Subject: Hexacopter camera drone for our catalogue

Hello,

We sell flying equipment from a catalogue to small film crews, survey firms and university labs. They keep asking for a hexacopter camera drone with a stabilised gimbal that one person can take out alone. Please design one for 300 a year.

It belongs in our 960 mm class, measured between opposite motors, with 30 N of full thrust from each rotor. It flies on two of our 22.2 V, 10 Ah packs (68 x 166 x 56 mm, 1.38 kg each, XT90 plugs). Budget 1,800 W in the hover, for 0.2 hours. Take-off mass must stay under 10 kg.

The camera weighs 0.55 kg with its 14 mm lens. It is a Micro Four Thirds body, 98 wide, 64 deep and 95 mm high, with a 1/4-20 tripod thread. It must turn all the way round without unwinding, look straight down and 25 degrees up, and keep the horizon level while the craft banks 30 degrees. In a level 16:9 shot, no landing gear may show in any direction.

With camera and packs on board, it has to stand in a case of 600 x 550 x 600 mm inside (height last). Getting it ready to fly must need no tools. Users land on grass and gravel in dry weather, and often touch down on one side first, with the whole weight on it.

We aim at a catalogue price of 4,000 euros without camera and packs, so the frame, landing gear and gimbal structure should cost us no more than 700 euros a set.

We assemble in-house. We have lathes, mills, a router and printers, and regular suppliers for sheet metal, castings, mouldings, composites, springs, tube work and circuit boards.

Regards,
Product manager

The designer's answer:

## What the brief fixes

Ten kilograms weigh 98 N, against 6 x 30 = 180 N of thrust. Three loads size the craft:

- **Full thrust:** 30 N at the end of each arm.
- **One-sided landing:** 98 N on one skid.
- **Supply:** 1,800 W / 22.2 V = 81 A hovering, and 6 x 30 A = 180 A at the controllers' limit. Two 90 A battery plugs have no reserve at that peak, so how evenly they share it has to be worked out.

Rotors 480 mm from the centre are also 480 mm from their neighbours. Propellers of 436 mm leave 44 mm between discs.

## Getting 960 mm into a 600 mm case

The arm hinges sit 126 mm from the centre, so each rotor is 354 mm beyond its hinge.

| Arms | Result |
|---|---|
| Swing sideways | 2 x √(126² + 354²) = 752 mm across: too wide |
| Fold up | about 800 mm high: too tall |
| Unplug | six power joints and loose arms at every outing |
| **Fold down 85°** | mounts end 13 mm above the floor |

Folded, the craft measures 504 mm across the skid balls, about 465 mm from front to rear and 531 mm to the top of the antenna. The blades fold too. The legs stand 44 mm ahead of the side arms, so a 58 mm wide motor mount passes the 22 mm leg tube with 44 - 29 - 11 = 4 mm to spare. The thicker clamp at the skid leaves 1.8 mm, from which the play of the leg's hinge has still to be taken.

## An arm that locks without tools

Thrust presses the arm's root sleeve up against a bridge in its hinge block: 30 x 354 / 27.5 = 386 N. The lock therefore carries no thrust, only the arm's own weight and, on the two side arms, a share of a pack's. It is a sprung 7 mm cross pin. Pushing its button frees the arm, and the pin shuts by itself when the arm is level again. Disc springs take up side play. Block and sleeve are milled from aluminium 7075.

The arm tube is 20 mm outside and 17 inside. At the sleeve's end the stress is 30 x 306 / 375 mm³ = 24 MPa.

Carbon would be far stiffer, but the price aim decides for phenolic laminate in most plates and in the leg and rail tubes. It saws and routes easily and does not screen the aerials. In the arms it would bend too far: at 8 GPa, full thrust would lift the rotor about 30 x 306³ / (3 x 8,000 x 3,750) = 9.6 mm, which may disturb the flight controller. The arm tubes are therefore aluminium 6061-T6, which bends 9.6 x 8 / 69 = 1.1 mm.

## Landing gear out of the picture

Fixed legs would stand in sideways shots. These legs swing 70° outward, to just above level, and the skids pass 7 mm under the side arms' speed controllers. With the craft level, the lowest skid ball then appears about 27° above the lens axis. A 16:9 picture through a 14 mm lens ends at atan(4.9 / 14) = 19°.

A one-sided landing twists the leg's hinge with 98 N x 140 mm = 13.7 N m. A servo on the hinge would have to hold that through its gears. Instead, a small gearmotor turns an M5 screw, whose nut swings a forked lever. In the last 4 mm the nut runs over a flat jaw on the lever. A landing then passes from jaw to nut to housing roof, about 13,700 / 19.4 = 710 N, and bypasses the screw. The stroke of 35 mm at 6.7 mm/s takes 5 s.

## Holding and balancing the camera

The camera sits 42 mm to one side of the roll axis, as counterweight to the tilt motor. The cradle slides ±6 mm in height and the camera slides on it in both other directions. The pan axis lies 23 mm behind the roll and tilt crossing, over the centre of what it turns.

Milled arms would waste much bar and leave the leads outside. Both arms are bent from 32 x 12 mm box tube, with most leads inside. A 12-way slip ring allows endless pan. Eight silicone dampers carry the gimbal, and two safety pins catch it if they tear.

| Axis | Needs | Has |
|---|---|---|
| Rotor, full thrust | 30 N | 0.84 N m at 30 A (340 rpm/V) |
| Leg, with aluminium skid | at most 0.13 kg x 9.81 x 0.374 m = 0.48 N m | 38 N x 22 mm = 0.84 N m |
| Roll, tilt | 5 mN m per mm the camera is off balance | 0.3 N m |

## Packs and power

The packs lie on trays either side of the hub, which leaves its middle free for the flight controller. They end 58 mm short of the propeller discs. Each tray's outer edge rests on a side arm, in a saddle open below so that the arm can fold.

A wiring harness for six arms means many hand-soldered joints. Here the lower centre plate is itself the circuit board, 2 mm FR4, with battery and arm sockets soldered in and a fuse for every outlet. Arm leads bend over a 17 mm roller at the hinge, with a loop in the hub for the fold.

## Materials and processes at 300 a year

| Pieces | Material | Process, and what it asks |
|---|---|---|
| Tray, motor, damper and radio plates | phenolic laminate | routed flat, rounded inner corners |
| Top plate | FR4 | routed flat, rounded inner corners |
| Leg and rail tubes | phenolic laminate | sawn and drilled stock |
| Arm and skid tubes | aluminium 6061-T6 | sawn and drilled stock, deburred inside for the leads, anodised |
| Motor mounts, caps, tees, blades | PA6-GF30 | moulded, with draft; 1,800 mounts a year carry a tool |
| Hinges, levers, propeller hubs | aluminium 7075 | milled, anodised |
| Leg housings, motor cases, clamps | aluminium 6061 | milled |
| Posts, mast foot, spinners | aluminium 6061 | turned |
| Screws and pins of legs and locks | stainless 420 | turned |
| Cross nuts | brass C360 | milled, tapped |
| Gimbal arms | aluminium 6063 | bent box tube |
| Cradle | aluminium 5052 | laser cut, bent |
| Cover | polycarbonate | vacuum formed |

Motors, controllers, radios, bearings, connectors and screws are bought.

## Building and mending it

The power plate comes first, with sockets, rails and leg controller. Legs and arms are built apart and screwed to it. The top plate closes the hub, and the arms plug in through its windows. Then come trays, gimbal, electronics, cover and antenna. An arm comes off with its hinge block. Most electronics are held by tape that peels off.

## Check against the brief

| Target | Verdict |
|---|---|
| 960 mm class | met, 2 x 480 |
| 30 N a rotor | to be tested on a thrust stand |
| 1,800 W for 0.2 h | 360 of 444 Wh; to be flown |
| Under 10 kg | estimated 8.35 kg; heavy copper and solid hinges could make it 9.5; the pack protection still to be added comes on top; to be weighed |
| Camera movement | met, each movement by itself: endless pan, 90° down, 30° up, roll 30°; missed when looking 25° up toward the low side of a 30° bank, which takes 25 + 30 = 55° of tilt, or straight down while facing its high side, which takes 90 + 30 = 120°: the range must grow both ways, unless you need these views only in level flight; at the full 35° of roll, looking about 40° down, the camera just touches the gimbal controller, so roll must be limited to 30° |
| No landing gear in level shots | met with the craft level, 27° against 19°; missed when it banks more than about 6° toward the side being filmed; the side arms bar a higher lift, so can you accept this? |
| Case | met, about 504 x 465 x 531 mm in 600 x 550 x 600 mm |
| No tools | met: lock buttons, blades turned by hand |
| One-sided landing | with all the weight on one ball, the skid tube sees 98 x 179.5 / 124 mm³ = 142 MPa; laminate bears only about 100, so the skid tubes are aluminium 6061-T6, which yields at about 240; the laminate leg tube sees about 98 x √(187² + 120²) / 331 mm³ = 66 MPa; the side load on the leg's hinge, 98 N x 202 mm = 19.8 N m, is still to be worked out; to be drop-tested together with the laminate leg tubes |
| Dry outdoor use | to be tested; motors and hinges are unsealed |
| 700 euros a set | not costed; laminate, stock tube, bent gimbal arms and the board as plate serve it; to be costed before release |

Weak spots, all still open:

- The aluminium arms still bend 1.1 mm at full thrust, and a craft out of control can hurt someone: safeguards beyond the arming switch and the landing on a lost link have to be worked out. Vibration, and telemetry range with metal beside the aerial, are to be tested.
- Hover torque could reach 0.84 x 15.5 / 30 = 0.43 N m at 9.5 kg, and 0.84 x 16.3 / 30 = 0.46 N m at 10 kg. Motors with an 8 mm stack give only 0.38 lasting, and overheated motors could drop the craft. Ours have a 10 mm stack, for about 0.38 x 10 / 8 = 0.47 N m, in a bell no wider, which passes the legs when folded. The reserve at 10 kg is small, so their heat in the hover is to be tested.
- With the craft standing, a push on a motor mount may break the top plate from about 38 x 3 = 114 N and bend the skid tube from about 37 x 240 / 100 = 89 N. Both are estimates to be tested; a hand can push that hard, so plate and tube must become thicker unless the tests show much more strength. In laminate they would fail from 38 and 37 N, and a cracked plate could fail in flight, so the plate is FR4, about three times as strong.
- There is no main fuse, and only equally charged packs may be plugged in together. Against fire, each pack's input needs a fuse and an ideal diode, sized so that one pack can still land the craft: missed. Their ratings, their cooling with one pack carrying the whole 81 A, and their room on the power plate have to be worked out.
- Nothing keeps a folded propeller from turning in the case; a strap for the blades must be added.
- The roll arm lies close behind the camera, so balancing can move the camera only about 2 mm rearward if it is to keep its full upward tilt. If it needs more, or the upward tilt grows to 55°, the arm must move back.

The model that follows has no pack protection yet. It must be added before we release the craft, and we need your answers on the landing gear and the tilt by then.

design.py (build123d, millimetres) builds the pieces and their assembly, and ends with product, the parts list, where each made piece names the folder of its shop programs. Its other words: bodies: what moves as one, the first standing still; joins: how the copies of a body hold; joints: a tree, each at 0 in the pose drawn; stops: copies that meet at the end of a range; couples: gears, screws, belts and cables; followers: pushed along until they touch; springs: their two ends; cables: drawn only; order: each copy with the way it comes from, and how far; show: about six seconds of the product at work; yearly: how many are made in a year; spec: the ratings, loads, sizes and flows of such a product; drives: what moves each axis; tools: tool points with their payload; balances: it walks, flies, swims or balances. Part 1 of 4:

FILE: design.py
"""Folding camera hexacopter: six rotors, two raised legs and a three-axis gimbal. The nose points to -y."""

import functools
import math

from build123d import *


CARBON = "phenolic laminate"
ALU, HARD_ALU, SHEET_ALU, NYLON = "aluminium 6061-T6", "aluminium 7075-T6", "aluminium 5052-H32", "PA6-GF30"
BRASS, COVER_PLASTIC, ACETAL, TUBE_ALU = "brass C360", "PC", "acetal (POM)", "aluminium 6063-T6"
PIN_STEEL = "stainless steel 420"  # bar supplied quenched and tempered, 600 MPa yield; the lock pins are hardened after turning
UP, DOWN = (Align.CENTER, Align.CENTER, Align.MIN), (Align.CENTER, Align.CENTER, Align.MAX)
PITCH = {2: 0.4, 2.5: 0.45, 3: 0.5, 4: 0.7, 5: 0.8}
CLEAR = {2.5: 2.9, 3: 3.4, 4: 4.5}
EDGE = 0.3
THREAD_DEPTH, RELIEF = 7.5, 1.6
DRAFT = 1.5
WALL = 2.2

# Hub
ROTOR_R = 480
ARM_Z = 414
GAP = 28
PLATE_T = 2
PLATE_R, PLATE_CORNER = 164, 10
LOWER_Z = ARM_Z - GAP / 2 - PLATE_T
UPPER_Z = ARM_Z + GAP / 2
DECK_Z = UPPER_Z + PLATE_T
POWER_R, NOTCH_R, NOTCH_W = 148, 118.5, 25.6  # the folding arms swing clear through the notches
SPACER_R, POST_D, STANDOFF_STUD = 72, 6, 8
WINDOW_R, WINDOW, WINDOW_ANGLES = 106, (18, 52), (30, 90, 150, 270)
ARM_WINDOW_R, ARM_WINDOW, HAND_WINDOW_Y, HAND_WINDOW = 88, (40, 26), 55, (44, 20)  # fingers reach the plugs through them
TIE_SLOT, TIE_SLOT_R, TIE_SLOT_Y, CROSS_SLOT, CROSS_SLOT_Y = (14, 5), 131, (30, 40), (40, 14), -98
GROMMET, BIG_GROMMET, GROMMET_LIP = (8, 12, 15), (19, 25, 29), 2  # bore, hole and flange
LEG_WAY = (-18, 25)  # from each leg's shaft
OUTLET_R, OUTLET_PINS, OUTLET_HOLE, OUTLET, OUTLET_PLUG_H = 80, 7.2, 4.5, (8.1, 15.5, 8), 16  # XT60
SOCKET_X, SOCKET_Y, SOCKET_PINS, SOCKET_HOLE = 15, 121, 10.9, 3.8  # XT90PW board sockets in the rear edge
SOCKET, SOCKET_MOUTH, BATTERY_PLUG_L, PIN_COVER = (20.8, 27, 10.4), 24.6, 24, (60, 22, 3)
LEG_BOARD, LEG_BOARD_Y, LEG_BOARD_HOLES, LEG_BOARD_LIFT = (52, 44, 1.6), -104, (44, 36), 8

# Arm hinge, measured from the hinge's radius and the tube's axis
HINGE_R, HINGE_DROP, HINGE_D = 126, 7.5, 6
HINGE_BOLT, HINGE_HEAD = (40, 5, 9.5, 1.5), (10, 4.5, 3)  # ISO 7379: shoulder, thread, its length and its neck; the head's diameter, height and key
DISC_SPRING = (6.2, 12.5, 0.7, 0.85)  # DIN 2093 A12.5: bore, outside, sheet and fitted height; it is 1.0 high when free
FRICTION_WASHER, ROLLER_D = (6.1, 12, 0.5), 17
FOLD = 85
BLOCK_X, BLOCK_W, BLOCK_CORNER, CHANNEL_W, STOP_GROOVE = (-12.5, 27.5), 40, 2, 25, 6
FOOT_SCREWS, HEAD_SCREWS = ([(x, y) for x in (-9, outer) for y in (-16.6, 16.6)] for outer in (16.5, 24))  # in the block's lower and upper face
BLOCK_VOIDS = [(4.5, 5, 10), (10, -8, 6), (23, -7, 6), (-8.2, 0, 6)]  # x, z and diameter
SLEEVE_W, SLEEVE_H, SLEEVE_CORNER, SLEEVE_END = CHANNEL_W - 2 * FRICTION_WASHER[2], 23, 8, 48
EAR_ROOT, EAR_TOP, EAR_GAP, EAR_R, EAR_CORNER, LIP_X = 21, 24, (-6, 8), 6, 3.2, 14.5  # the thick ear at -y is locked
HEEL_R, HEEL_RELIEF = 21.2, 1.7  # the heel meets the block's bridge when the arm is folded
TUBE_SEAT, TUBE_BOLT_X, WIRE_BORE = 24, 38, 11
LOCK_ARM, LOCK_ANGLE, LOCK_D, LOCK_NECK, KEYHOLE_W = 21, 38, 7, 4, 4.6
LOCK_TRAVEL, LOCK_SPARE, LOCK_TAPER = 7.6, 0.4, (1.4, 0.35)
LOCK_X, LOCK_Z = LOCK_ARM * math.cos(math.radians(LOCK_ANGLE)), LOCK_ARM * math.sin(math.radians(LOCK_ANGLE)) - HINGE_DROP
SECTOR_R = LOCK_ARM - KEYHOLE_W / 2
LOCK_SPRING = {"wire": 0.8, "outer": 10, "active_coils": 4, "free_length": 19, "fitted_length": 15}
BUTTON_D, BUTTON_T, GUIDE_D = 11, 2, 8
CLIP_GROOVE, CLIP_T, CLIP_END = 4, 0.7, 2.5  # DIN 6799
PIN_PLAY, SEAT_PRESS = 0.04, 0.01
TUBE_D, TUBE_L = 20, 296
TUBE_WALL, THIN_WALL = 1.5, 1  # of the arms; of legs, skids and rails

# Motor mount, measured from the rotor's axis and the tube's axis
MOUNT_PLAN = [(-78, 20), (-34, 20), (-25, 29), (27, 29), (41, 15)]
MOUNT_PART, MOUNT_TOP, MOUNT_FOOT, SPLIT = -6, 8, -13, 0.3
RISER_X, SKIRT_END = -33.5, (-34.5, -18)
SKIRT_NOTCH, SKIRT_NOTCH_X = (4, 2.5), (-67, -56, -45)
CAP_SECTION = [(19.7, SPLIT), (19.4, 7), (8.5, 12.2)]
CAP_SEAT, CAP_NOTCH, CAP_POCKET = 4, (7, 12), (16, 12.4, 11)
CLAMP_SCREWS = [(x, y) for x in (-70, -42) for y in (-14.8, 14.8)]
DECK_SCREWS = [(x, y) for x in (-22.5, 24) for y in (-23, 23)]
BOSS_D, PILOT_D, DECK_WINDOW = 6.4, 2.4, 36
PEG_X, PEG_D = -56, 4
MOTOR_PLATE_PLAN, MOTOR_PLATE_T = [(-31, 20), (-24, 28), (27, 28), (35, 17)], 2
MOTOR_Z, SHAFT_HOLE = MOUNT_TOP + MOTOR_PLATE_T, 11
MOTOR_VENT = (15, 8)  # under the motor's cooling holes
ESC, ESC_X = (80, 40, 13), -29
TIE_X, TIE_W, TIE_T = -36.2, 3.6, 1.2

# Rotor
BELL_D, MOTOR_H, MOTOR_PCD, MOTOR_SHAFT = 57, 26.5, 25, 4  # four M3 on the standard 25 mm circle
BELL_SHOULDER = 6
STATOR_D, STACK, STACK_Z = 50, 10, 13
MOTOR_TUBE_D, MOTOR_TUBE_H, MOTOR_FOOT = 16, 21, 4
SMALL_BEARING = (4, 9, 4)  # 684
PROP_SCREW_Y, PROP_STUD = 6, 3  # standard propeller seat: two M3, 12 mm apart
BLADE_PIVOT, LUG_R, PROP_HUB_D, PROP_HUB_H = 17, 8, 22, 13
FORK_FLOOR, FORK_ROOM, FORK_LEAD = 6.4, 0.3, 0.5
PIVOT_D, PIVOT_L, PIVOT_M, PIVOT_THREAD, PIVOT_NECK, PIVOT_SEAT = 5, 8, 4, 5, 1, 4.5  # the blades' shoulder screws stop short of their seats, so their heads draw the forks shut
PIVOT_HEAD = (9, 4, 3)
PROP_SCREW_SEAT, PROP_SCREW_BORE = 2.5, 5.8  # in the spinner
ROOT_T, BLADE_LAND = 4.5, 0.8
FORK_GAP = ROOT_T + 0.04
BLADE_FOLD = 92
BLADE_ROWS = [  # from the pivot: leading and trailing edge (y, z), thickness
    (11, (LUG_R, 0), (-LUG_R, 0), ROOT_T), (23, (9.5, 1), (-15, -3.5), 4.2), (45, (12, 3.5), (-29, -9), 3.6), (69, (12, 4), (-32, -9), 3.1),
    (109, (9, 3), (-29, -5.5), 2.5), (154, (5, 2.5), (-25, -2.5), 1.9), (189, (1, 2), (-21, -1), 1.4), (201, (-3, 1.5), (-19, -0.5), 1.2)]
SPINNER_D, SPINNER_H, SPINNER_RIM = 22, 9, 0.8
PROP_ANGLES = (92, -30, 37, 92, -25, 28)
PARKED = (150, 180, 180, 210, 180, 180)  # where the folded blades point on a folded arm; those of the side arms pass behind the legs

# Leg drive, measured from the leg's shaft: x outward, z up
LEG_X, LEG_Y, LEG_Z = 98, -44, 361
SPLAY, RAISE = 22, 70
CRANK, SCREW_H, DWELL = RAISE / 2, 22, 4  # the fork's angle from upright with the leg down; the nut then runs on over the fork's jaw and locks it
HOUSING_X, HOUSING_Z, HOUSING_W, HOUSING_CORNER, HOUSING_STEP = (-31.5, 30), (-8, 33), 29, 1, (19, 13)
CHEEKS_W, CHEEKS_TOP, PAD_W = 23, 19, 6
ROOM_X, ROOM_W, ROOM_CORNER, ROOF_Z = (-26.5, 26), 16.2, 5.2, 30.3  # the nut slides under the roof
HOUSING_SCREWS, HOUSING_THREAD = [(x, y) for x in (-27, 5) for y in (-11.5, 11.5)], 8
SCREW_BEARING, TAIL_BEARING, BEARING_PILOT = (6, 13, 5), (4, 9, 4), 2  # 686, which takes the thrust and centres the motor case, and 684
LEG_SHAFT_D, SHAFT_HEAD = 5, (8, 1.5)
STOP_D, STOP_L, STOP_ARM = 4, 22, 14  # the dowel that stops the lever at both ends
LEVER_W, LEVER_NECK, LEVER_CORNER, PRONG_SIDE, PRONG_R, PRONG_GAP, PRONG_FLOOR = 16, 12, 3.5, 7, 29, 8.8, 5
JAW_END, JAW_T, JAW_ROOM, LEVER_HEEL = 21.5, 5, (10, -6), (-16, 4)
FLANGE_Z, TANG_L, TANG_BOLT, TANG_THREAD, TANG_BORE = (-24, -28), 26, 8, 8, (12, 14)
NUT_L, NUT_W, NUT_DROP, NUT_PIN_D, NUT_FLAT, NUT_SPAN, NUT_BORE, NUT_PLAY = 8, 8.6, 4, 5, 2, 15.8, 5, 0.03
KNEE_X, FORK_PLAY = SCREW_H * math.tan(math.radians(CRANK)), 0.15
NUT_X = (KNEE_X + DWELL, -KNEE_X)
HALL_D, MAGNET, HALL_LEAD = 3, (2, 1), 1.8  # a switch answers about so far before the magnet is level with it
HALL_X = (NUT_X[0] + HALL_LEAD, NUT_X[1] - HALL_LEAD)
CASE_L, CASE_W, CASE_H, CASE_FLANGE, CASE_SCREW = 35, 18, 15, 3, (11.5, 3.5)
GEARMOTOR_D, GEARMOTOR_L, GEARMOTOR_X, GEARMOTOR_SHAFT = 12, 26, 8.5, (4, 4.5, 1.8)  # the shaft's diameter, length and width over its two flats
CHAMBER_D, CASE_GRUB_X = 10.5, 14
COLLAR, DRIVE_SLOT = (8, 1.5), (2, 4)  # on the lead screw; the motor's shaft floats in the slot

# Leg
BALL_D, BALL_Y, BALL_FLOOR, BALL_BORE = 28, 202, 6, 13.6
LEG_L = (LEG_Z - BALL_D / 2) / math.cos(math.radians(SPLAY))
LEG_D, LEG_TUBE_L, SKID_D = 22, 336, 14
TANG_D = LEG_D - 2 * THIN_WALL - 0.1
TEE_L, TEE_H, TEE_SEAT, TEE_BOLT_Y, TEE_SCREW, TEE_BOSS_H = 45, 40, 10, 31, (17.5, 13.5), (3, 7)

# Battery trays and cover
BATTERY, BATTERY_X = (68, 166, 56), 170
TRAY_X, TRAY_W, TRAY_T, TRAY_LIFT, TRAY_BOLT = (106, 220), 152, 2.5, 5, (112, 62)
TRAY_WINDOW, TRAY_ROWS, TRAY_EYE = (48, 36), (7.5, 14, 4), (7, 12)  # rows of holes: their pitch, the rows' distance and the diameter
TRAY_Z = DECK_Z + TRAY_LIFT
STRAP_Y, STRAP_W, STRAP_T = 45, 20, 1.5
PAD, BATTERY_PAD = (30, 20, 3), (66, 140, 4)
SADDLE_X, SADDLE_T, SADDLE_W, SADDLE_DROP, SADDLE_SCREW_Y = 205, 7, 32, 13, 11
COVER_ROWS = [(0, 52, 121, 117, 60), (3, 51, 120, 116, 59), (8, 47, 100, 105, 53), (17, 34, 60, 76, 42)]  # z, front x and y, side x and y
COVER_T, COVER_CORNER, COVER_POST_L, MAST_HOLE = 0.9, 14, 58, 14
COVER_POSTS = (30, 150, 210, 330)
MAST, MAST_D, MAST_L = (-56, 22), 5, 73
FOOT_D, FOOT_H, FOOT_NECK, FOOT_SOCKET, FOOT_GRUB_Z, FOOT_TURN = 16, 22, 12, 9, 17.5, 90
MAST_FLAT, FOOT_DOWEL, FOOT_DOWEL_R = 2, (2, 6), 4.2  # a flat along the mast and a dowel in its foot keep the compass pointing ahead
PUCK_D, PUCK_H, PUCK_SOCKET = 56, 12, 8

# Rails and dampers
RAIL_X, RAIL_D, RAIL_L, RAIL_DROP, HANGER_Y, POST_Y = 33, 10, 120, 12, 52, 35
RAIL_Z = LOWER_Z - RAIL_DROP
CLAMP_T, CLAMP_R, CLAMP_FOOT, CLAMP_EAR, CLAMP_SLIT, PINCH_Z = 8, 8, 12, (12, 11.5), 2, -8.2
GIMBAL_POST_D, GIMBAL_POST_L, STUD_L = 8, 46, 6
DAMPERS = [(sx * x, sy * y) for x, y in ((74, 35), (43, 62)) for sx in (-1, 1) for sy in (-1, 1)]
DAMPER_D, DAMPER_GAP, DAMPER_NECK, DAMPER_LIP, DAMPER_BORE, LOBE_R = 24, 14, 15, (20, 2.5), 12.6, 11
DAMPER_TOP = RAIL_Z - RAIL_DROP - GIMBAL_POST_L - PLATE_T
DAMPER_LOW = DAMPER_TOP - DAMPER_GAP - PLATE_T
SAFETY_X, SAFETY_L, SAFETY_HEAD, SAFETY_HOLE = 48, 19, (15, 2), 11

# Gimbal, measured from where roll and tilt cross: x toward the tilt motor, y to the rear
GIMBAL_Z, PAN_ANGLE = 146, -14
PAN_OFFSET = 23  # the pan axis lies so far behind, over the centre of all that it turns
GIMBAL_MOTOR_D, SHORT_MOTOR, LONG_MOTOR, GIMBAL_PCD, HOLLOW = 62, 26, 38, 32, 8
GIMBAL_BEARING, GIMBAL_END = (12, 21, 5), 5  # 6801 bearings between the end plates
BOX_W, BOX_T, BOX_WALL, BOX_BEND, BOX_END = 32, 12, 1.5, 36, 20  # the arms are bent from box tube, which runs so far past each motor's axis
SHAFT_WAY, KEY_WAY, PAN_WAY, ROLL_WAY = 12, 6.2, (46, 13), (36, 7)  # holes for leads and keys; place along the arm and diameter
PAN_FACE = DAMPER_LOW - SHORT_MOTOR - GIMBAL_Z
ROLL_FACE, TILT_FACE = 80, 54
PAN_CORNER = (ROLL_FACE + SHORT_MOTOR + BOX_T / 2 - PAN_OFFSET, PAN_FACE - BOX_T / 2)
ROLL_CORNER = (TILT_FACE + LONG_MOTOR + BOX_T / 2, ROLL_FACE - PLATE_T - BOX_T / 2)
CAMERA, CAMERA_X, CAMERA_FRONT, CAMERA_FOOT, LENS_D, LENS_L = (98, 64, 95), -42, -17, -43, 71, 70
LENS_Z = CAMERA_FOOT + 44
CRADLE_T, CRADLE_BEND, CRADLE_W, CRADLE_TOP, CRADLE_SHOULDER, TONGUE_Y, TOP_SCREW_X = 5, 7.5, 44, 61, (24, 40), (4, 18), -26
CRADLE_PATH = [(-60, CAMERA_FOOT - CRADLE_T / 2), (TILT_FACE - CRADLE_T / 2, CAMERA_FOOT - CRADLE_T / 2), (TILT_FACE - CRADLE_T / 2, CRADLE_TOP), (-34, CRADLE_TOP)]
CAMERA_SCREW_Y, CAMERA_WINDOW, TOP_SCREW_Y = 3, (18, 22), sum(TONGUE_Y) / 2
CRADLE_SLIDE, CRADLE_SLOT, ENCODER_MAGNET = 12, 3.6, (7.95, 6)
TRIPOD = 6.35  # 1/4-20 UNC tripod thread
VIDEO_X, VIDEO_Z, GIMBAL_RECEIVER_X, GIMBAL_RECEIVER_Z = -24, -50, 58, 30
RADIO_PLATE = [(-38, -60), (-10, -60), (18, -17), (52, -17), (69, 0), (69, 53), (47, 53), (36, 17), (-18, 17), (-38, -30)]
SENSOR_BOARD, SENSOR_AT = (30, 18, 1.6), (-8, -7.5)
CONTROLLER, CONTROLLER_Y, CONTROLLER_TIE_Y = (46, 72, 26), 2, 33.5

# Bought electronic units
FLIGHT_CONTROLLER, RECEIVER, LAMP, REGULATOR, RADIO = (50, 82, 16), (38, 42, 21), (14, 12, 16), (44, 52, 18), (28, 30, 10)
PILOT_CAMERA, PILOT_VIDEO, VIDEO, VIDEO_SOCKET_X, GIMBAL_RECEIVER = (16, 14, 16), (24, 44, 10), (32, 28, 12), -10, (26, 60, 8)
PILOT_TILT, PILOT_BRACKET, PILOT_BRACKET_T, PILOT_DROP = 15, (14, 18, 29), 1.5, 21  # the pilot's camera looks up; width, foot and leg of its bracket
PACK_MONITOR = (25, 40, 11)
SMA = (6.35, 6, 0.706)  # SMA coaxial socket, 1/4-36 UNS

# Where the plugs stand on the boards
PLUG_H = 5
POWER_PLUGS = {"controller": (-8, -54), "regulator": (0, 54), "legs": (10, -54)}
LEG_PLUGS = {"supply": (10, 16), "signal": (-8, 16), "motor": (19, 7), "switches": (20, -6)}  # JST ZE for the motors, JST GH for the rest
SENSOR_PLUG_X = 9


def both_sides(half):
    return [*[(x, -y) for x, y in half], *reversed(half)]


def polar(radius, angle):
    return radius * math.cos(math.radians(angle)), radius * math.sin(math.radians(angle))


def facing(x, y, z, way):
    """A place whose z axis points along way."""
    return Location(Plane((x, y, z), z_dir=way))


def turned(outline):
    """The section of a turned piece about z, from its (radius, z) corners."""
    with BuildSketch(Plane.XZ) as section:
        Polygon(*outline, align=None)
    return section.sketch


def tapped_hole(d, depth):
    """A blind thread down from the current places, with the tap drill running three pitches further."""
    Cylinder(d / 2, depth, align=DOWN, mode=Mode.SUBTRACT)
    Cylinder((d - PITCH[d]) / 2, depth + 3 * PITCH[d], align=DOWN, mode=Mode.SUBTRACT)


def lead_in(d):
    """Breaks the mouth of a bore that runs down from the current places."""
    Cone(d / 2, d / 2 + EDGE, EDGE, align=DOWN, mode=Mode.SUBTRACT)


def hex_socket(z, across, depth):
    with BuildSketch(Plane.XY.offset(z)) as socket:
        RegularPolygon(across / 2, 6, major_radius=False)
    extrude(socket.sketch, amount=-depth, mode=Mode.SUBTRACT)


# ---------------------------------------------------------------- standard parts

@functools.cache
def make_cap_screw(d, length):
    head, key = {2.5: (4.5, 2), 3: (5.5, 2.5), 4: (7, 3)}[d]
    with BuildPart() as screw:
        revolve(turned([(0, -length), (0.39 * d, -length), (d / 2, 0.12 * d - length), (d / 2, 0), (head / 2, 0), (head / 2, 0.9 * d), (0.45 * head, d), (0, d)]), Axis.Z)
        hex_socket(d, key, 0.55 * d)
    return screw.part


@functools.cache
def make_button_screw(d, length):
    with BuildPart() as screw:
        revolve(turned([(0, -length), (0.39 * d, -length), (d / 2, 0.12 * d - length), (d / 2, 0), (0.95 * d, 0), (0.95 * d, 0.1 * d), (0.78 * d, 0.33 * d), (0.42 * d, 0.55 * d), (0, 0.55 * d)]), Axis.Z)
        hex_socket(0.55 * d, 0.63 * d, 0.35 * d)
    return screw.part


@functools.cache
def make_tapping_screw(length):
    with BuildPart() as screw:
        revolve(turned([(0, -length), (0.3, -length), (1.45, 2.3 - length), (1.45, 0), (2.75, 0), (2.75, 1.4), (1.8, 2.4), (0, 2.4)]), Axis.Z)
        with Locations((0, 0, 2.4)):
            Box(2.8, 0.6, 1.3, align=DOWN, mode=Mode.SUBTRACT)
            Box(0.6, 2.8, 1.3, align=DOWN, mode=Mode.SUBTRACT)
    return screw.part


@functools.cache
def make_set_screw(d, length):
    with BuildPart() as screw:
        revolve(turned([(0, -length), (0.38 * d, -length), (d / 2, 0.12 * d - length), (d / 2, 0), (0, 0)]), Axis.Z)
        hex_socket(0, d / 2, 0.4 * d)
    return screw.part


@functools.cache
def make_lock_nut(d):
    across, body, height = {3: (5.5, 2.4, 4), 5: (8, 4.7, 6.2)}[d]
    with BuildPart() as nut:
        with BuildSketch():
            RegularPolygon(across / 2, 6, major_radius=False)
        extrude(amount=body)
        with Locations((0, 0, body)):
            Cone(0.47 * across, 0.4 * across, height - body, align=UP)
        Cylinder(d / 2, height, align=UP, mode=Mode.SUBTRACT)
    return nut.part


def make_shoulder_screw(d, length, thread_d, thread_l, neck, head):
    """The head bears on z = 0. head: its diameter, height and key."""
    r, core, tip, (across, high, key) = thread_d / 2, thread_d / 2 - 0.7 * PITCH[thread_d], -length - thread_l, head
    with BuildPart() as screw:
        revolve(turned([(0, tip), (r - EDGE, tip), (r, tip + EDGE), (r, -length - neck), (core, -length - neck), (core, -length), (d / 2, -length), (d / 2, 0),
                        (across / 2, 0), (across / 2, high - EDGE), (across / 2 - EDGE, high), (0, high)]), Axis.Z)
        hex_socket(high, key, 0.6 * high)
    return screw.part


def make_disc_spring():
    bore, outside, sheet, height = DISC_SPRING
    with BuildPart() as spring:
        revolve(turned([(outside / 2, 0), (outside / 2, sheet), (bore / 2, height), (bore / 2, height - sheet)]), Axis.Z)
    return spring.part


def make_dowel(d, length):
    with BuildPart() as dowel:
        Cylinder(d / 2, length, align=UP)
        chamfer(dowel.edges().filter_by(GeomType.CIRCLE), d / 10)
    return dowel.part


def make_standoff():
    """Hexagonal, with an M3 stud below z = 0 and an M3 thread in its top."""
    with BuildPart() as standoff:
        with BuildSketch():
            RegularPolygon(2.75, 6, major_radius=False)
        extrude(amount=GAP)
        Cylinder(1.5, STANDOFF_STUD, align=DOWN)
        with Locations((0, 0, GAP)):
            Cylinder(1.5, STANDOFF_STUD, align=DOWN, mode=Mode.SUBTRACT)
    return standoff.part


def make_thin_nut():
    with BuildPart() as nut:
        with BuildSketch():
            RegularPolygon(3.5, 6, major_radius=False)
            Circle(2, mode=Mode.SUBTRACT)
        extrude(amount=2)
    return nut.part


@functools.cache
def make_grommet(bore, hole, flange):
    """For a plate that stands on z = 0."""
    with BuildPart() as grommet:
        with Locations((0, 0, -GROMMET_LIP), (0, 0, PLATE_T)):
            Cylinder(flange / 2, GROMMET_LIP, align=UP)
        fillet(grommet.edges().filter_by(GeomType.CIRCLE), 0.8)
        Cylinder(hole / 2, PLATE_T, align=UP)
        Cylinder(bore / 2, 4 * PLATE_T, mode=Mode.SUBTRACT)
        fillet(grommet.edges().filter_by(GeomType.CIRCLE).filter_by(lambda e: abs(e.radius - bore / 2) < 0.01), 0.4)
    return grommet.part


@functools.cache
def make_ring(bore, outside, height):
    """Washers, spacers, bearings and their rings."""
    with BuildPart() as ring:
        Cylinder(outside / 2, height, align=UP)
        Cylinder(bore / 2, height, align=UP, mode=Mode.SUBTRACT)
    return ring.part


def make_e_clip():
    with BuildPart() as clip:
        with BuildSketch():
            Circle(4.5)
            Circle(CLIP_GROOVE / 2, mode=Mode.SUBTRACT)
            Rectangle(5, 0.84 * CLIP_GROOVE, align=(Align.MIN, Align.CENTER), mode=Mode.SUBTRACT)
        extrude(amount=CLIP_T)
    return clip.part


def make_magnet(d, height):
    with BuildPart() as magnet:
        Cylinder(d / 2, height, align=UP)
    return magnet.part


@functools.cache
def make_pad(length, width, thickness):
    with BuildPart() as pad:
        Box(length, width, thickness, align=UP)
    return pad.part


# ---------------------------------------------------------------- hub

def hexagon():
    with BuildSketch() as plate:
        RegularPolygon(PLATE_R + PLATE_CORNER * (1 / math.cos(math.radians(30)) - 1), 6)
        fillet(plate.vertices(), PLATE_CORNER)
    return plate.sketch


def round_hub(points):
    """Points given for the right arm, repeated for all six."""
    return [(x * c - y * s, x * s + y * c) for c, s in (polar(1, 60 * k) for k in range(6)) for x, y in points]


FOOT_HOLES, HEAD_HOLES = (round_hub([(HINGE_R + x, y) for x, y in screws]) for screws in (FOOT_SCREWS, HEAD_SCREWS))
SPACER_HOLES = [polar(SPACER_R, 30 + 60 * k) for k in range(6)]
TRAY_HOLES = [(sx * TRAY_BOLT[0], sy * TRAY_BOLT[1]) for sx in (1, -1) for sy in (-1, 1)]
LEG_HOLES = [(side * (LEG_X + x), LEG_Y + y) for side in (1, -1) for x, y in HOUSING_SCREWS]
LEG_WAYS = [(side * (LEG_X + LEG_WAY[0]), LEG_Y + side * LEG_WAY[1]) for side in (1, -1)]
HANGER_HOLES = [(sx * RAIL_X, sy * HANGER_Y) for sx in (1, -1) for sy in (-1, 1)]
POST_HOLES = [(sx * RAIL_X, sy * POST_Y) for sx in (1, -1) for sy in (-1, 1)]
BOARD_HOLES = [(sx * LEG_BOARD_HOLES[0] / 2, LEG_BOARD_Y + sy * LEG_BOARD_HOLES[1] / 2) for sx in (1, -1) for sy in (-1, 1)]
SOCKET_HOLES = [(sx * SOCKET_X + pole * SOCKET_PINS / 2, SOCKET_Y) for sx in (1, -1) for pole in (-1, 1)]
OUTLET_HOLES = round_hub([(OUTLET_R, -OUTLET_PINS / 2), (OUTLET_R, OUTLET_PINS / 2)])
FOOT_DOWEL_AT = tuple(a + b for a, b in zip(MAST, polar(FOOT_DOWEL_R, FOOT_TURN)))


def tie_slots():
    """Two pairs at each edge of a centre plate but the rear one."""
    with BuildSketch() as slots:
        with Locations(*[Rot(0, 0, angle) * Pos(TIE_SLOT_R, side * y) for angle in range(150, 450, 60) for side in (1, -1) for y in TIE_SLOT_Y]):
            SlotOverall(*TIE_SLOT)
    return slots.sketch


def make_top_plate():
    with BuildPart() as plate:
        extrude(hexagon(), amount=PLATE_T)
        with BuildSketch():
            with Locations(*[Rot(0, 0, angle) * Pos(WINDOW_R, 0) for angle in WINDOW_ANGLES]):
                RectangleRounded(*WINDOW, 4)
            with PolarLocations(ARM_WINDOW_R, 6):
                RectangleRounded(*ARM_WINDOW, 6)
            with Locations((0, HAND_WINDOW_Y), (0, -HAND_WINDOW_Y)):
                RectangleRounded(*HAND_WINDOW, 6)
            add(tie_slots())
            with Locations(*HEAD_HOLES, *SPACER_HOLES, *TRAY_HOLES, *LEG_HOLES):
                Circle(CLEAR[3] / 2)
            with Locations(MAST):
                Circle(1.55)
            with Locations(FOOT_DOWEL_AT):
                Circle(FOOT_DOWEL[0] / 2 + 0.025)
        extrude(amount=PLATE_T, mode=Mode.SUBTRACT)
    return plate.part


def make_power_plate():
    """The lower centre plate is the circuit board that feeds the arms."""
    with BuildPart() as plate:
        with BuildSketch():
            add(hexagon())
            RegularPolygon(POWER_R, 6, major_radius=False, rotation=30, mode=Mode.INTERSECT)
            with PolarLocations(NOTCH_R + 20, 6):
                RectangleRounded(40, NOTCH_W, 1, mode=Mode.SUBTRACT)
            add(tie_slots(), mode=Mode.SUBTRACT)
            with Locations((0, CROSS_SLOT_Y)):
                SlotOverall(*CROSS_SLOT, mode=Mode.SUBTRACT)
            Circle(BIG_GROMMET[1] / 2, mode=Mode.SUBTRACT)
            with Locations(*LEG_WAYS):
                Circle(GROMMET[1] / 2, mode=Mode.SUBTRACT)
            with Locations(*FOOT_HOLES, *SPACER_HOLES, *LEG_HOLES, *BOARD_HOLES):
                Circle(1.6, mode=Mode.SUBTRACT)
            with Locations(*HANGER_HOLES):
                Circle(2.15, mode=Mode.SUBTRACT)
            with Locations(*OUTLET_HOLES):
                Circle(OUTLET_HOLE / 2, mode=Mode.SUBTRACT)
            with Locations(*SOCKET_HOLES):
                Circle(SOCKET_HOLE / 2, mode=Mode.SUBTRACT)
        extrude(amount=PLATE_T)
    return plate.part


def make_leg_board():
    with BuildPart() as board:
        with BuildSketch():
            RectangleRounded(*LEG_BOARD[:2], 3)
            with GridLocations(*LEG_BOARD_HOLES, 2, 2):
                Circle(1.6, mode=Mode.SUBTRACT)
        extrude(amount=LEG_BOARD[2])
    return board.part


def make_sensor_board():
    with BuildPart() as board:
        with BuildSketch():
            RectangleRounded(*SENSOR_BOARD[:2], 2)
        extrude(amount=SENSOR_BOARD[2])
    return board.part


def post_outline(d, length, stud=0):
    """A round post standing on z = 0, with a threaded stud below it if one is given."""
    foot = [(0, -STUD_L), (stud / 2 - 0.5, -STUD_L), (stud / 2, 0.5 - STUD_L), (stud / 2, -RELIEF), (stud / 2 - 0.75 * PITCH[stud], -RELIEF), (stud / 2 - 0.75 * PITCH[stud], 0)] if stud else [(0, 0)]
    return [*foot, (d / 2 - EDGE, 0), (d / 2, EDGE), (d / 2, length - EDGE), (d / 2 - EDGE, length), (0, length)]


def make_hub_spacer():
    with BuildPart() as spacer:
        revolve(turned(post_outline(POST_D, GAP)), Axis.Z)
        with Locations((0, 0, GAP), facing(0, 0, 0, (0, 0, -1))):
            tapped_hole(3, THREAD_DEPTH)
    return spacer.part


def make_cover_post():
    with BuildPart() as post:
        revolve(turned(post_outline(POST_D, COVER_POST_L, 3)), Axis.Z)
        with Locations((0, 0, COVER_POST_L)):
            tapped_hole(3, THREAD_DEPTH)
    return post.part


def cover_skin(grow):
    """The faceted cover, solid: its inside with grow = 0, its outside with the sheet's thickness."""
    outlines = []
    for (z, front_x, front_y, side_x, side_y), lean in zip(COVER_ROWS, (1, 0.5, 0.3, 0.3)):
        with BuildSketch(Plane.XY.offset(z + grow * (z > 0))) as outline:
            Polygon(*both_sides([(-side_x, side_y), (-front_x, front_y), (front_x, front_y), (side_x, side_y)]), align=None)
            fillet(outline.vertices(), COVER_CORNER)
            if grow:
                offset(amount=grow * lean)
        outlines.append(outline.sketch)
    with BuildPart() as skin:
        loft(outlines, ruled=True)
    return skin.part


def make_cover():
    with BuildPart() as cover:
        add(cover_skin(COVER_T))
        add(cover_skin(0), mode=Mode.SUBTRACT)
        with Locations(*[polar(SPACER_R, a) for a in COVER_POSTS]):
            Cylinder(CLEAR[3] / 2, 30, align=UP, mode=Mode.SUBTRACT)
        with Locations(MAST):
            Cylinder(MAST_HOLE / 2, 30, align=UP, mode=Mode.SUBTRACT)
    return cover.part


FOOT_OUTLINE = [(0, 0), (FOOT_D / 2, 0), (FOOT_D / 2, 3), (FOOT_NECK / 2, 6), (FOOT_NECK / 2, FOOT_H - EDGE), (FOOT_NECK / 2 - EDGE, FOOT_H), (0, FOOT_H)]


def make_mast_foot():
    with BuildPart() as foot:
        revolve(turned(FOOT_OUTLINE), Axis.Z)
        with Locations((0, 0, FOOT_H)):
            Cylinder(MAST_D / 2 + 0.05, FOOT_SOCKET, align=DOWN, mode=Mode.SUBTRACT)
        with Locations(facing(0, 0, 0, (0, 0, -1))):
            tapped_hole(3, THREAD_DEPTH)
        with Locations((FOOT_DOWEL_R, 0)):
            Cylinder((FOOT_DOWEL[0] - SEAT_PRESS) / 2, FOOT_DOWEL[1] - PLATE_T + 0.5, align=UP, mode=Mode.SUBTRACT)
        with Locations(facing(0, 0, FOOT_GRUB_Z, (1, 0, 0))):
            Cylinder(1.5, FOOT_NECK, align=UP, mode=Mode.SUBTRACT)  # the set screw bears on the mast's flat; the mast comes out, so that the cover lifts off
    return foot.part


def flatted(d, flat):
    """A circle with a flat toward +x."""
    with BuildSketch() as section:
        Circle(d / 2)
        with Locations((flat, 0)):
            Rectangle(d, d, align=(Align.MIN, Align.CENTER), mode=Mode.SUBTRACT)
    return section.sketch


def make_mast():
    with BuildPart() as mast:
        extrude(flatted(MAST_D, MAST_FLAT), amount=MAST_L)
    return mast.part


def make_satellite_antenna():
    with BuildPart() as puck:
        Cylinder(PUCK_D / 2, PUCK_H, align=UP)
        fillet(puck.edges().group_by(Axis.Z)[-1], 7)
        fillet(puck.edges().group_by(Axis.Z)[0], 2)
        with Locations((0, 0, -PUCK_SOCKET)):
            Cylinder(5, PUCK_SOCKET + PUCK_H + 3, align=UP)
        extrude(flatted(MAST_D + 0.1, MAST_FLAT + 0.05), amount=-PUCK_SOCKET, mode=Mode.SUBTRACT)
    return puck.part


TRAY_SCREWS = [(TRAY_BOLT[0], -TRAY_BOLT[1]), TRAY_BOLT, *[(HINGE_R + x, y) for x, y in HEAD_SCREWS[2:]]]
SADDLE_SCREWS = [(SADDLE_X, -SADDLE_SCREW_Y), (SADDLE_X, SADDLE_SCREW_Y)]


def make_battery_tray():
    """About the hub's axis, for the right arm."""
    with BuildPart() as tray:
        with BuildSketch() as outline:
            Polygon(*both_sides([(TRAY_X[0] + 22, 24), (TRAY_X[0], 50), (TRAY_X[0], TRAY_W / 2), (TRAY_X[1], TRAY_W / 2), (TRAY_X[1], 36), (TRAY_X[1] - 7, 24)]), align=None)
            fillet(outline.vertices(), 6)
            with Locations((BATTERY_X, 0)):
                with GridLocations(BATTERY[0] + 4, 2 * STRAP_Y, 2, 2):
                    RectangleRounded(4, STRAP_W + 4, 1.6, mode=Mode.SUBTRACT)
                with GridLocations(0, 2 * STRAP_Y, 1, 2):
                    RectangleRounded(*TRAY_WINDOW, 6, mode=Mode.SUBTRACT)
                with GridLocations(*TRAY_ROWS[:2], 6, 2):
                    Circle(TRAY_ROWS[2] / 2, mode=Mode.SUBTRACT)
            with Locations(*[(TRAY_X[1] - TRAY_EYE[0], side * (TRAY_W / 2 - 10)) for side in (1, -1)]):
                RectangleRounded(*TRAY_EYE, 2, mode=Mode.SUBTRACT)
            with Locations(*TRAY_SCREWS, *SADDLE_SCREWS):
                Circle(CLEAR[3] / 2, mode=Mode.SUBTRACT)
        extrude(amount=TRAY_T)
    return tray.part


def make_tray_saddle():
    """Rests the tray's outer edge on the side arm, which folds down out of it. About the tube's axis, which is z here."""
    top = TRAY_Z - ARM_Z
    with BuildPart() as saddle:
        with BuildSketch() as outline:
            with Locations((0, (top - SADDLE_DROP) / 2)):
                Rectangle(SADDLE_W, top + SADDLE_DROP)
            Circle(TUBE_D / 2 + 0.05, mode=Mode.SUBTRACT)
            Rectangle(TUBE_D + 0.1, SADDLE_DROP, align=(Align.CENTER, Align.MAX), mode=Mode.SUBTRACT)
            chamfer(outline.vertices().group_by(Axis.Y)[0], 1.5)
        extrude(amount=SADDLE_T / 2, both=True)
        with Locations(*[facing(x, top, 0, (0, 1, 0)) for x in (-SADDLE_SCREW_Y, SADDLE_SCREW_Y)]):
            tapped_hole(3, THREAD_DEPTH)
    return saddle.part


def make_battery():
    with BuildPart() as pack:
        Box(*BATTERY, align=UP)
        fillet(pack.edges(), 3)
        with BuildSketch(Plane.XZ.offset(BATTERY[1] / 2)):
            with Locations((0, BATTERY[2] / 2)):
                RectangleRounded(BATTERY[0] - 18, BATTERY[2] - 14, 10)  # where the shrink sleeve ends
        extrude(amount=-1, mode=Mode.SUBTRACT)
    return pack.part


def make_strap():
    """Round battery and tray, from the tray's underside."""
    height = TRAY_T + BATTERY_PAD[2] + BATTERY[2]
    with BuildPart() as strap:
        with BuildSketch(Plane.XZ):
            with Locations((0, height / 2)):
                RectangleRounded(BATTERY[0] + 2 * STRAP_T, height + 2 * STRAP_T, 2)
                RectangleRounded(BATTERY[0], height, 0.5, mode=Mode.SUBTRACT)
        extrude(amount=STRAP_W / 2, both=True)
    return strap.part


def keyed(long, short):
    """The section of an XT plug, with two corners cut off at -x."""
    with BuildSketch() as section:
        Rectangle(long, short)
        chamfer(section.vertices().group_by(Axis.X)[0], short / 4)
    return section.sketch


BATTERY_MOUTH = Plane((0, SOCKET_MOUTH, SOCKET[2] / 2), x_dir=(1, 0, 0), z_dir=(0, 1, 0))


def make_battery_socket():
    """Lies on the board, with its pins at the origin and its mouth toward +y."""
    with BuildPart() as socket:
        with Locations((0, SOCKET_MOUTH, 0)):
            Box(*SOCKET, align=(Align.CENTER, Align.MAX, Align.MIN))
        extrude(BATTERY_MOUTH * keyed(SOCKET[0] - 2.4, SOCKET[2] - 2.4), amount=-12, mode=Mode.SUBTRACT)
        with GridLocations(SOCKET_PINS, 0, 2, 1):
            Cylinder(SOCKET_HOLE / 2 - 0.15, PLATE_T + 0.8, align=DOWN)
    return socket.part


def make_battery_plug():
    with BuildPart() as plug:
        extrude(keyed(SOCKET[0], SOCKET[2]), amount=BATTERY_PLUG_L)
        extrude(keyed(SOCKET[0] - 2.4, SOCKET[2] - 2.4), amount=-11.5)
    return plug.part


def make_arm_socket():
    with BuildPart() as socket:
        extrude(keyed(OUTLET[1], OUTLET[0]), amount=OUTLET[2])
        extrude(keyed(OUTLET[1] - 2, OUTLET[0] - 2), amount=OUTLET[2] + 7.5)
        with GridLocations(OUTLET_PINS, 0, 2, 1):
            Cylinder(OUTLET_HOLE / 2 - 0.15, PLATE_T + 0.8, align=DOWN)
    return socket.part


def make_arm_plug():
    with BuildPart() as plug:
        extrude(keyed(OUTLET[1], OUTLET[0]), amount=OUTLET_PLUG_H)
        extrude(keyed(OUTLET[1] - 2, OUTLET[0] - 2), amount=8, mode=Mode.SUBTRACT)
    return plug.part


@functools.cache
def make_cased_unit(length, width, height):
    """A bought electronic unit: a rounded case with a bevelled top edge, and a socket in each end."""
    with BuildPart() as unit:
        with BuildSketch():
            RectangleRounded(length, width, min(2.5, length / 6))
        extrude(amount=height)
        chamfer(unit.edges().group_by(Axis.Z)[-1], 0.8)
        with Locations((0, -width / 2, 0.55 * height), (0, width / 2, 0.55 * height)):
            Box(0.6 * length, 1.2, 0.4 * height, mode=Mode.SUBTRACT)
    return unit.part


def make_transmitter(size, socket_x):
    with BuildPart() as transmitter:
        add(make_cased_unit(*size))
        with Locations(facing(socket_x, size[1] / 2 - 1, size[2] / 2, (0, 1, 0))):
            Cylinder(SMA[0] / 2, SMA[1] + 1, align=UP)
    return transmitter.part


def make_cloverleaf(sleeve_d, sleeve_l, stem, droop, lobe=16):
    """A video aerial: its plug at z = 0, a stem that may be bent, and three wire loops."""
    bend = Pos(0, 0, sleeve_l - 2) * Rot(droop, 0, 0)
    with BuildPart() as aerial:
        Cylinder(sleeve_d / 2, sleeve_l, align=UP)
        chamfer(aerial.edges().group_by(Axis.Z)[-1], sleeve_d / 8)
        Cylinder(SMA[0] / 2, SMA[1], align=UP, mode=Mode.SUBTRACT)
        with Locations(bend):
            Cylinder(1.5, stem, align=UP)
        with Locations(bend * Pos(0, 0, stem)):
            Cylinder(2.5, 3)
            with PolarLocations(0, 3):
                with Locations(Location((lobe / 2 + 1, 0, 0), (50, 0, 0))):
                    Torus(lobe / 2 + 0.5, 0.5)
    return aerial.part


def make_whip_aerial(length, way):
    """A wire on an adhesive foot, which lies on x = 0."""
    with BuildPart() as aerial:
        Box(4, 12, 12, align=(Align.MAX, Align.CENTER, Align.CENTER))
        with Locations(facing(-2, 0, 0, way)):
            Cylinder(0.6, length, align=UP)
    return aerial.part


PILOT_PATH = [(PILOT_BRACKET[1], -PILOT_BRACKET_T / 2), (0, -PILOT_BRACKET_T / 2), tuple(a + b for a, b in zip((0, -PILOT_BRACKET_T / 2), polar(PILOT_BRACKET[2], 270 - PILOT_TILT)))]


def make_pilot_bracket():
    """Its foot lies under z = 0, and its leg leans forward."""
    with BuildPart() as bracket:
        extrude(strip(PILOT_PATH, Plane.YZ, PILOT_BRACKET_T, PILOT_BRACKET_T), amount=PILOT_BRACKET[0] / 2, both=True)
    return bracket.part


def make_pilot_camera():
    with BuildPart() as camera:
        Box(*PILOT_CAMERA, align=DOWN)
        fillet(camera.edges().filter_by(Axis.Y), 1.5)
        with Locations(facing(0, -PILOT_CAMERA[1] / 2, -PILOT_CAMERA[2] / 2, (0, -1, 0))):
            Cylinder(6, 8, align=UP)
    return camera.part


# ---------------------------------------------------------------- arm

def make_hinge_block():
    with BuildPart() as block:
        with BuildSketch():
            with Locations((sum(BLOCK_X) / 2, 0)):
                RectangleRounded(BLOCK_X[1] - BLOCK_X[0], BLOCK_W, BLOCK_CORNER)
        extrude(amount=GAP / 2, both=True)
        with Locations((0, 0, SLEEVE_H / 2)):
            Box(60, CHANNEL_W, GAP, align=DOWN, mode=Mode.SUBTRACT)  # the bridge above it stops the arm in flight
            Box(20, CHANNEL_W, GAP, align=(Align.MAX, Align.CENTER, Align.MIN), mode=Mode.SUBTRACT)
            Box(STOP_GROOVE, BLOCK_W, GAP, align=(Align.MAX, Align.CENTER, Align.MIN), mode=Mode.SUBTRACT)  # the bridge's inner face stops it folded
        with Locations(*[facing(x, y, way * GAP / 2, (0, 0, way)) for way, screws in ((1, HEAD_SCREWS), (-1, FOOT_SCREWS)) for x, y in screws]):
            tapped_hole(3, THREAD_DEPTH)
        with BuildSketch(Plane.XZ):
            for x, z, d in [(0, -HINGE_DROP, HINGE_D), (LOCK_X, LOCK_Z, LOCK_D), *BLOCK_VOIDS]:
                with Locations((x, z)):
                    Circle(d / 2)
        extrude(amount=BLOCK_W, both=True, mode=Mode.SUBTRACT)
        with Locations(facing(LOCK_X, BLOCK_W / 2, LOCK_Z, (0, 1, 0))):
            lead_in(LOCK_D)
        with Locations(facing(0, -BLOCK_W / 2, -HINGE_DROP, (0, -1, 0))):
            lead_in(HINGE_D)
    return block.part


PIVOT = Pos(0, -HINGE_DROP)
HEEL_ANGLE = 90 + FOLD


def ear_blank():
    """The side view of the sleeve's ears before their rims are cut: a sector, a heel, and a belly round the pivot."""
    low, heel = HINGE_DROP - SLEEVE_H / 2, polar(HEEL_R, HEEL_ANGLE)
    with BuildSketch() as blank:
        with Locations(PIVOT):
            Polygon((heel[0], low), (-2, -EAR_R), (2, -EAR_R), (EAR_ROOT, low), (EAR_TOP, low), (EAR_TOP, low + SLEEVE_H), (-8, low + SLEEVE_H), (heel[0], low + SLEEVE_H / 2), align=None)
    return blank.sketch


def ear_waste(seat=LOCK_D):
    """What is cut from the thick ear. The pushed lock pin's neck runs round the sector's rim, and its shoulder on the sector's face, until the arm is level."""
    with BuildSketch() as waste:
        with Locations(PIVOT):
            Polygon((0, 0), (LIP_X, LIP_X * math.tan(math.radians(LOCK_ANGLE))), (LIP_X, 30), (-30, 30), polar(30, HEEL_ANGLE), align=None)
            with Locations(Rot(0, 0, LOCK_ANGLE)):
                add(Face(Wire([Edge.make_circle(SECTOR_R + KEYHOLE_W, start_angle=0, end_angle=30), Edge.make_line(polar(SECTOR_R + KEYHOLE_W, 30), (0, 0)), Edge.make_line((0, 0), (SECTOR_R + KEYHOLE_W, 0))])))
            Circle(SECTOR_R, mode=Mode.SUBTRACT)
            with Locations(Rot(0, 0, HEEL_ANGLE) * Pos(SECTOR_R, -HEEL_RELIEF)):
                Circle(HEEL_RELIEF)
        with Locations((LOCK_X, LOCK_Z)):
            Circle(seat / 2)
    return waste.sketch


def low_ear_waste():
    """What is cut from the thin ear, which only carries the pivot."""
    top = EAR_R - HINGE_DROP
    with BuildSketch() as waste:
        Polygon((EAR_ROOT, 20), (-30, 20), (-30, -20), (-EAR_R, -20), (-EAR_R, top), (EAR_ROOT, top), align=None)
        fillet([v for v in waste.vertices() if abs(v.Y - top) < 0.01], EAR_CORNER)
    return waste.sketch


def make_root_sleeve():
    with BuildPart() as sleeve:
        with BuildSketch(Plane.YZ.offset(EAR_ROOT)):
            RectangleRounded(SLEEVE_W, SLEEVE_H, SLEEVE_CORNER)
        extrude(amount=SLEEVE_END - EAR_ROOT)
        extrude(Plane.XZ * ear_blank(), amount=SLEEVE_W / 2, both=True)
        with Locations((EAR_ROOT, EAR_GAP[0], 0)):
            Box(50, EAR_GAP[1] - EAR_GAP[0], 30, align=(Align.MAX, Align.MIN, Align.CENTER), mode=Mode.SUBTRACT)
        extrude(Plane.XZ * ear_waste(), amount=SLEEVE_W, dir=(0, -1, 0), mode=Mode.SUBTRACT)
        extrude(Plane.XZ * low_ear_waste(), amount=SLEEVE_W, dir=(0, 1, 0), mode=Mode.SUBTRACT)
        with Locations(facing(SLEEVE_END, 0, 0, (1, 0, 0))):
            Cylinder(TUBE_D / 2 + 0.05, SLEEVE_END - TUBE_SEAT, align=DOWN, mode=Mode.SUBTRACT)
            Cylinder(WIRE_BORE / 2, SLEEVE_END, align=DOWN, mode=Mode.SUBTRACT)
            lead_in(TUBE_D + 0.1)
        for x, z, d in ((0, -HINGE_DROP, HINGE_D), (TUBE_BOLT_X, 0, 3.2)):
            with Locations(facing(x, 0, z, (0, 1, 0))):
                Cylinder(d / 2, 30, mode=Mode.SUBTRACT)
    return sleeve.part


ROLLER_BORE, ROLLER_L = HINGE_D + 0.1, EAR_GAP[1] - EAR_GAP[0]


def make_wire_roller():
    """Fills the gap between the ears: it keeps the wires off the bolt, and bends them no tighter than three diameters."""
    with BuildPart() as roller:
        Cylinder(ROLLER_D / 2, ROLLER_L, align=UP)
        chamfer(roller.edges().filter_by(GeomType.CIRCLE), EDGE)
        Cylinder(ROLLER_BORE / 2, ROLLER_L, align=UP, mode=Mode.SUBTRACT)
    return roller.part


def pin_tip(d, z):
    """The end of a pin below z, where an E-clip holds it: (radius, z) from the axis upward."""
    groove = z - CLIP_T - 0.1
    return [(0, z - CLIP_END), (d / 2 - 0.5, z - CLIP_END), (d / 2, z - CLIP_END + 0.5), (d / 2, groove), (CLIP_GROOVE / 2, groove), (CLIP_GROOVE / 2, z), (d / 2, z)]


LOCK_R = (LOCK_D - PIN_PLAY) / 2
NECK_Z = (LOCK_TRAVEL - SLEEVE_W / 2 - LOCK_SPARE, LOCK_TRAVEL + EAR_GAP[0] + LOCK_SPARE)  # locked, the neck lies between the ears, out of the load's way
BUTTON_Z = BLOCK_W / 2 + LOCK_SPRING["fitted_length"]
LOCK_PIN_OUTLINE = [*pin_tip(2 * LOCK_R, -BLOCK_W / 2), (LOCK_R, NECK_Z[0] - LOCK_TAPER[0]), (LOCK_R - LOCK_TAPER[1], NECK_Z[0]),
                    (LOCK_NECK / 2, NECK_Z[0]), (LOCK_NECK / 2, NECK_Z[1]), (LOCK_R, NECK_Z[1]), (LOCK_R, BLOCK_W / 2 + LOCK_TRAVEL),
                    (GUIDE_D / 2, BLOCK_W / 2 + LOCK_TRAVEL), (GUIDE_D / 2, BUTTON_Z), (BUTTON_D / 2, BUTTON_Z), (BUTTON_D / 2, BUTTON_Z + BUTTON_T), (0, BUTTON_Z + BUTTON_T)]


def make_lock_pin():
    with BuildPart() as pin:
        revolve(turned(LOCK_PIN_OUTLINE), Axis.Z)
    return pin.part

def make_lock_spring():
    with BuildPart() as spring:
        Cylinder(LOCK_SPRING["outer"] / 2, LOCK_SPRING["fitted_length"], align=UP)
        Cylinder(LOCK_SPRING["outer"] / 2 - LOCK_SPRING["wire"], LOCK_SPRING["fitted_length"], align=UP, mode=Mode.SUBTRACT)
    return spring.part


def tube_along_x(d, start, end, wall=THIN_WALL):
    with BuildSketch(Plane.YZ.offset(start)) as section:
        Circle(d / 2)
        Circle(d / 2 - wall, mode=Mode.SUBTRACT)
    extrude(section.sketch, amount=end - start)


TUBE_PEG = ROTOR_R + PEG_X - HINGE_R - TUBE_SEAT


def make_arm_tube():
    with BuildPart() as tube:
        tube_along_x(TUBE_D, 0, TUBE_L, TUBE_WALL)
        with Locations(facing(TUBE_BOLT_X - TUBE_SEAT, 0, 0, (0, 1, 0))):
            Cylinder(1.6, 30, mode=Mode.SUBTRACT)
        with Locations((TUBE_PEG, 0, 0)):
            Cylinder(PEG_D / 2 + 0.1, TUBE_D, align=UP, mode=Mode.SUBTRACT)
    return tube.part


def mount_plan(z, inset=0):
    with BuildSketch(Plane.XY.offset(z)) as plan:
        Polygon(*both_sides(MOUNT_PLAN), align=None)
        if inset:
            offset(amount=-inset, kind=Kind.INTERSECTION)
        fillet(plan.vertices(), 4 - inset)
    return plan.sketch


def step_behind(x, z):
    """All that lies above z and behind a drafted riser at x."""
    with BuildPart() as step:
        with BuildSketch(Plane.XZ):
            Polygon((-100, z), (x, z), (x + 20 * math.tan(math.radians(DRAFT)), z + 20), (-100, z + 20), align=None)
        extrude(amount=40, both=True)
    return step.part


def tube_seat(d=TUBE_D, start=-100):
    with BuildPart() as seat:
        with BuildSketch(Plane.YZ.offset(start)):
            Circle(d / 2)
        extrude(amount=RISER_X - start)
    return seat.part


def mount_room():
    """The hollow under the mount, between its walls, tube cradle and screw bosses."""
    with BuildPart() as room:
        extrude(mount_plan(MOUNT_FOOT, WALL - 0.2), amount=MOUNT_TOP - WALL - MOUNT_FOOT, taper=DRAFT)
        add(step_behind(RISER_X + WALL, -SPLIT - WALL), mode=Mode.SUBTRACT)
        add(tube_seat(TUBE_D + 2 * WALL), mode=Mode.SUBTRACT)
        with BuildSketch(Plane.XY.offset(-TUBE_D / 2 - 1)):
            with Locations((RISER_X - 1, 0)):
                Rectangle(60, 9, align=(Align.MAX, Align.CENTER))  # the keel that the speed controller is taped to
        extrude(amount=-4, taper=DRAFT, mode=Mode.SUBTRACT)
        for places, top, bottom, toward in ((CLAMP_SCREWS, -SPLIT, -10.5, 0), (DECK_SCREWS, MOUNT_TOP, -2.5, 2.5)):
            with BuildSketch(Plane.XY.offset(top)):
                with Locations(*[(x, y + math.copysign(toward, y)) for x, y in places]):
                    SlotCenterToCenter(2 * toward or 7, BOSS_D, rotation=90)
            extrude(amount=bottom - top, taper=1, mode=Mode.SUBTRACT)
    return room.part


def make_mount():
    with BuildPart() as mount:
        extrude(mount_plan(MOUNT_PART), amount=MOUNT_FOOT - MOUNT_PART, taper=DRAFT)
        with BuildSketch(Plane.XZ):  # the skirt runs out past the riser as a gusset
            Polygon((SKIRT_END[0], MOUNT_FOOT), (SKIRT_END[0], MOUNT_FOOT - 5), (60, MOUNT_FOOT - 5), (60, MOUNT_PART), (SKIRT_END[1], MOUNT_PART), align=None)
        extrude(amount=40, both=True, mode=Mode.SUBTRACT)
        with BuildSketch(*[Plane.XZ.offset(side * MOUNT_PLAN[0][1]) for side in (1, -1)]):
            with Locations(*[(x, MOUNT_FOOT) for x in SKIRT_NOTCH_X]):
                Trapezoid(*SKIRT_NOTCH, 80, align=(Align.CENTER, Align.MIN))
        extrude(amount=2 * WALL, both=True, mode=Mode.SUBTRACT)
        extrude(mount_plan(MOUNT_PART), amount=MOUNT_TOP - MOUNT_PART, taper=DRAFT)
        add(step_behind(RISER_X, -SPLIT), mode=Mode.SUBTRACT)
        add(mount_room(), mode=Mode.SUBTRACT)
        add(tube_seat(), mode=Mode.SUBTRACT)
        with Locations((0, 0, MOUNT_TOP)):
            Cone(DECK_WINDOW / 2 - 0.1, DECK_WINDOW / 2, WALL, align=DOWN, mode=Mode.SUBTRACT)
        with Locations(*[(x, y, -SPLIT) for x, y in CLAMP_SCREWS], *[(x, y, MOUNT_TOP) for x, y in DECK_SCREWS]):
            Cone(PILOT_D / 2 - 0.08, PILOT_D / 2 + 0.05, 12, align=DOWN, mode=Mode.SUBTRACT)
    return mount.part


CAP_X = (MOUNT_PLAN[0][0], RISER_X - 0.5)


def cap_section(inset=0):
    with BuildSketch(Plane.YZ) as section:
        Polygon(*CAP_SECTION, *[(-y, z) for y, z in reversed(CAP_SECTION)], align=None)
    return Pos(0, 0, -inset) * section.sketch


def cap_pockets():
    """They core out the cap's shoulders from below."""
    with BuildPart() as pockets:
        with BuildSketch(Plane.XY):
            with Locations((PEG_X, CAP_POCKET[2]), (PEG_X, -CAP_POCKET[2])):
                RectangleRounded(*CAP_POCKET[:2], 1)
        extrude(amount=TUBE_D / 2, taper=DRAFT)
        extrude(cap_section(WALL + 0.2), amount=100, dir=(-1, 0, 0), mode=Mode.INTERSECT)
    return pockets.part


def make_mount_cap():
    with BuildPart() as cap:
        extrude(cap_section(), amount=100, dir=(-1, 0, 0))
        with BuildSketch(Plane.XY):
            with Locations((sum(CAP_X) / 2, 0)):
                Rectangle(CAP_X[1] - CAP_X[0], 60)
        extrude(amount=15, taper=DRAFT, mode=Mode.INTERSECT)
        add(tube_seat(), mode=Mode.SUBTRACT)
        with BuildSketch(Plane.XY.offset(CAP_SECTION[-1][1] + 1)):
            with Locations(*[(x, y + math.copysign((CAP_NOTCH[1] - CAP_NOTCH[0]) / 2, y)) for x, y in CLAMP_SCREWS]):
                RectangleRounded(*CAP_NOTCH, 1.5)  # the screw heads lie in notches
        extrude(amount=CAP_SEAT - CAP_SECTION[-1][1] - 1, taper=DRAFT, mode=Mode.SUBTRACT)
        add(cap_pockets(), mode=Mode.SUBTRACT)
        with Locations((PEG_X, 0, TUBE_D / 2 + 0.5)):
            Cone(PEG_D / 2 - 0.1, PEG_D / 2, 2.5, align=DOWN)  # keys the mount level on the tube
        with Locations(*CLAMP_SCREWS):
            Cylinder(1.6, 2 * CAP_SEAT, mode=Mode.SUBTRACT)
    return cap.part


MOTOR_SCREWS = [polar(MOTOR_PCD / 2, 45 + 90 * k) for k in range(4)]


def make_motor_plate():
    with BuildPart() as plate:
        with BuildSketch() as outline:
            Polygon(*both_sides(MOTOR_PLATE_PLAN), align=None)
            fillet(outline.vertices(), 4)
            Circle(SHAFT_HOLE / 2, mode=Mode.SUBTRACT)
            with PolarLocations(MOTOR_VENT[0], 4):
                Circle(MOTOR_VENT[1] / 2, mode=Mode.SUBTRACT)
            with Locations(*MOTOR_SCREWS, *DECK_SCREWS):
                Circle(1.6, mode=Mode.SUBTRACT)
        extrude(amount=MOTOR_PLATE_T)
    return plate.part


def make_speed_controller():
    """Its top lies on z = 0; two capacitors stand out of its outer end."""
    with BuildPart() as esc:
        Box(*ESC, align=DOWN)
        fillet(esc.edges().filter_by(Axis.X), 2)
        with Locations(*[facing(ESC[0] / 2, y, -ESC[2] / 2, (1, 0, 0)) for y in (-11, 11)]):
            Cylinder(ESC[2] / 2 - 0.5, 10, align=UP)
        fillet(esc.edges().group_by(Axis.X)[-1], 1.5)
        with Locations((20, 0, -ESC[2])):
            Box(34, ESC[1] - 8, 0.5, align=UP, mode=Mode.SUBTRACT)  # the bare heat sink
    return esc.part


@functools.cache
def make_cable_tie(*corners):
    """Drawn tight round a convex section, given as (y, z) corners of its +y half from the bottom up. The head lies under it."""
    with BuildPart() as tie:
        with BuildSketch(Plane.YZ) as band:
            inside = Polygon(*corners, *[(-y, z) for y, z in reversed(corners)], align=None)
            offset(amount=TIE_T)
            add(inside, mode=Mode.SUBTRACT)
        extrude(amount=TIE_W / 2, both=True)
        with Locations((0, 8, corners[0][1] - TIE_T / 2)):
            Box(6, 6.4, 4.6, align=DOWN)
    return tie.part


# ---------------------------------------------------------------- rotor

def make_motor_base():
    with BuildPart() as base:
        with BuildSketch():
            Circle(STATOR_D / 2)
            with PolarLocations(17.5, 4):
                Circle(5, mode=Mode.SUBTRACT)
            with Locations(*MOTOR_SCREWS):
                Circle(1.5, mode=Mode.SUBTRACT)
        extrude(amount=MOTOR_FOOT)
        Cylinder(MOTOR_TUBE_D / 2, MOTOR_TUBE_H, align=UP)
        Cylinder(3.5, MOTOR_TUBE_H, align=UP, mode=Mode.SUBTRACT)
        with Locations((0, 0, 0), (0, 0, MOTOR_TUBE_H - SMALL_BEARING[2])):
            Cylinder(SMALL_BEARING[1] / 2, SMALL_BEARING[2], align=UP, mode=Mode.SUBTRACT)
    return base.part
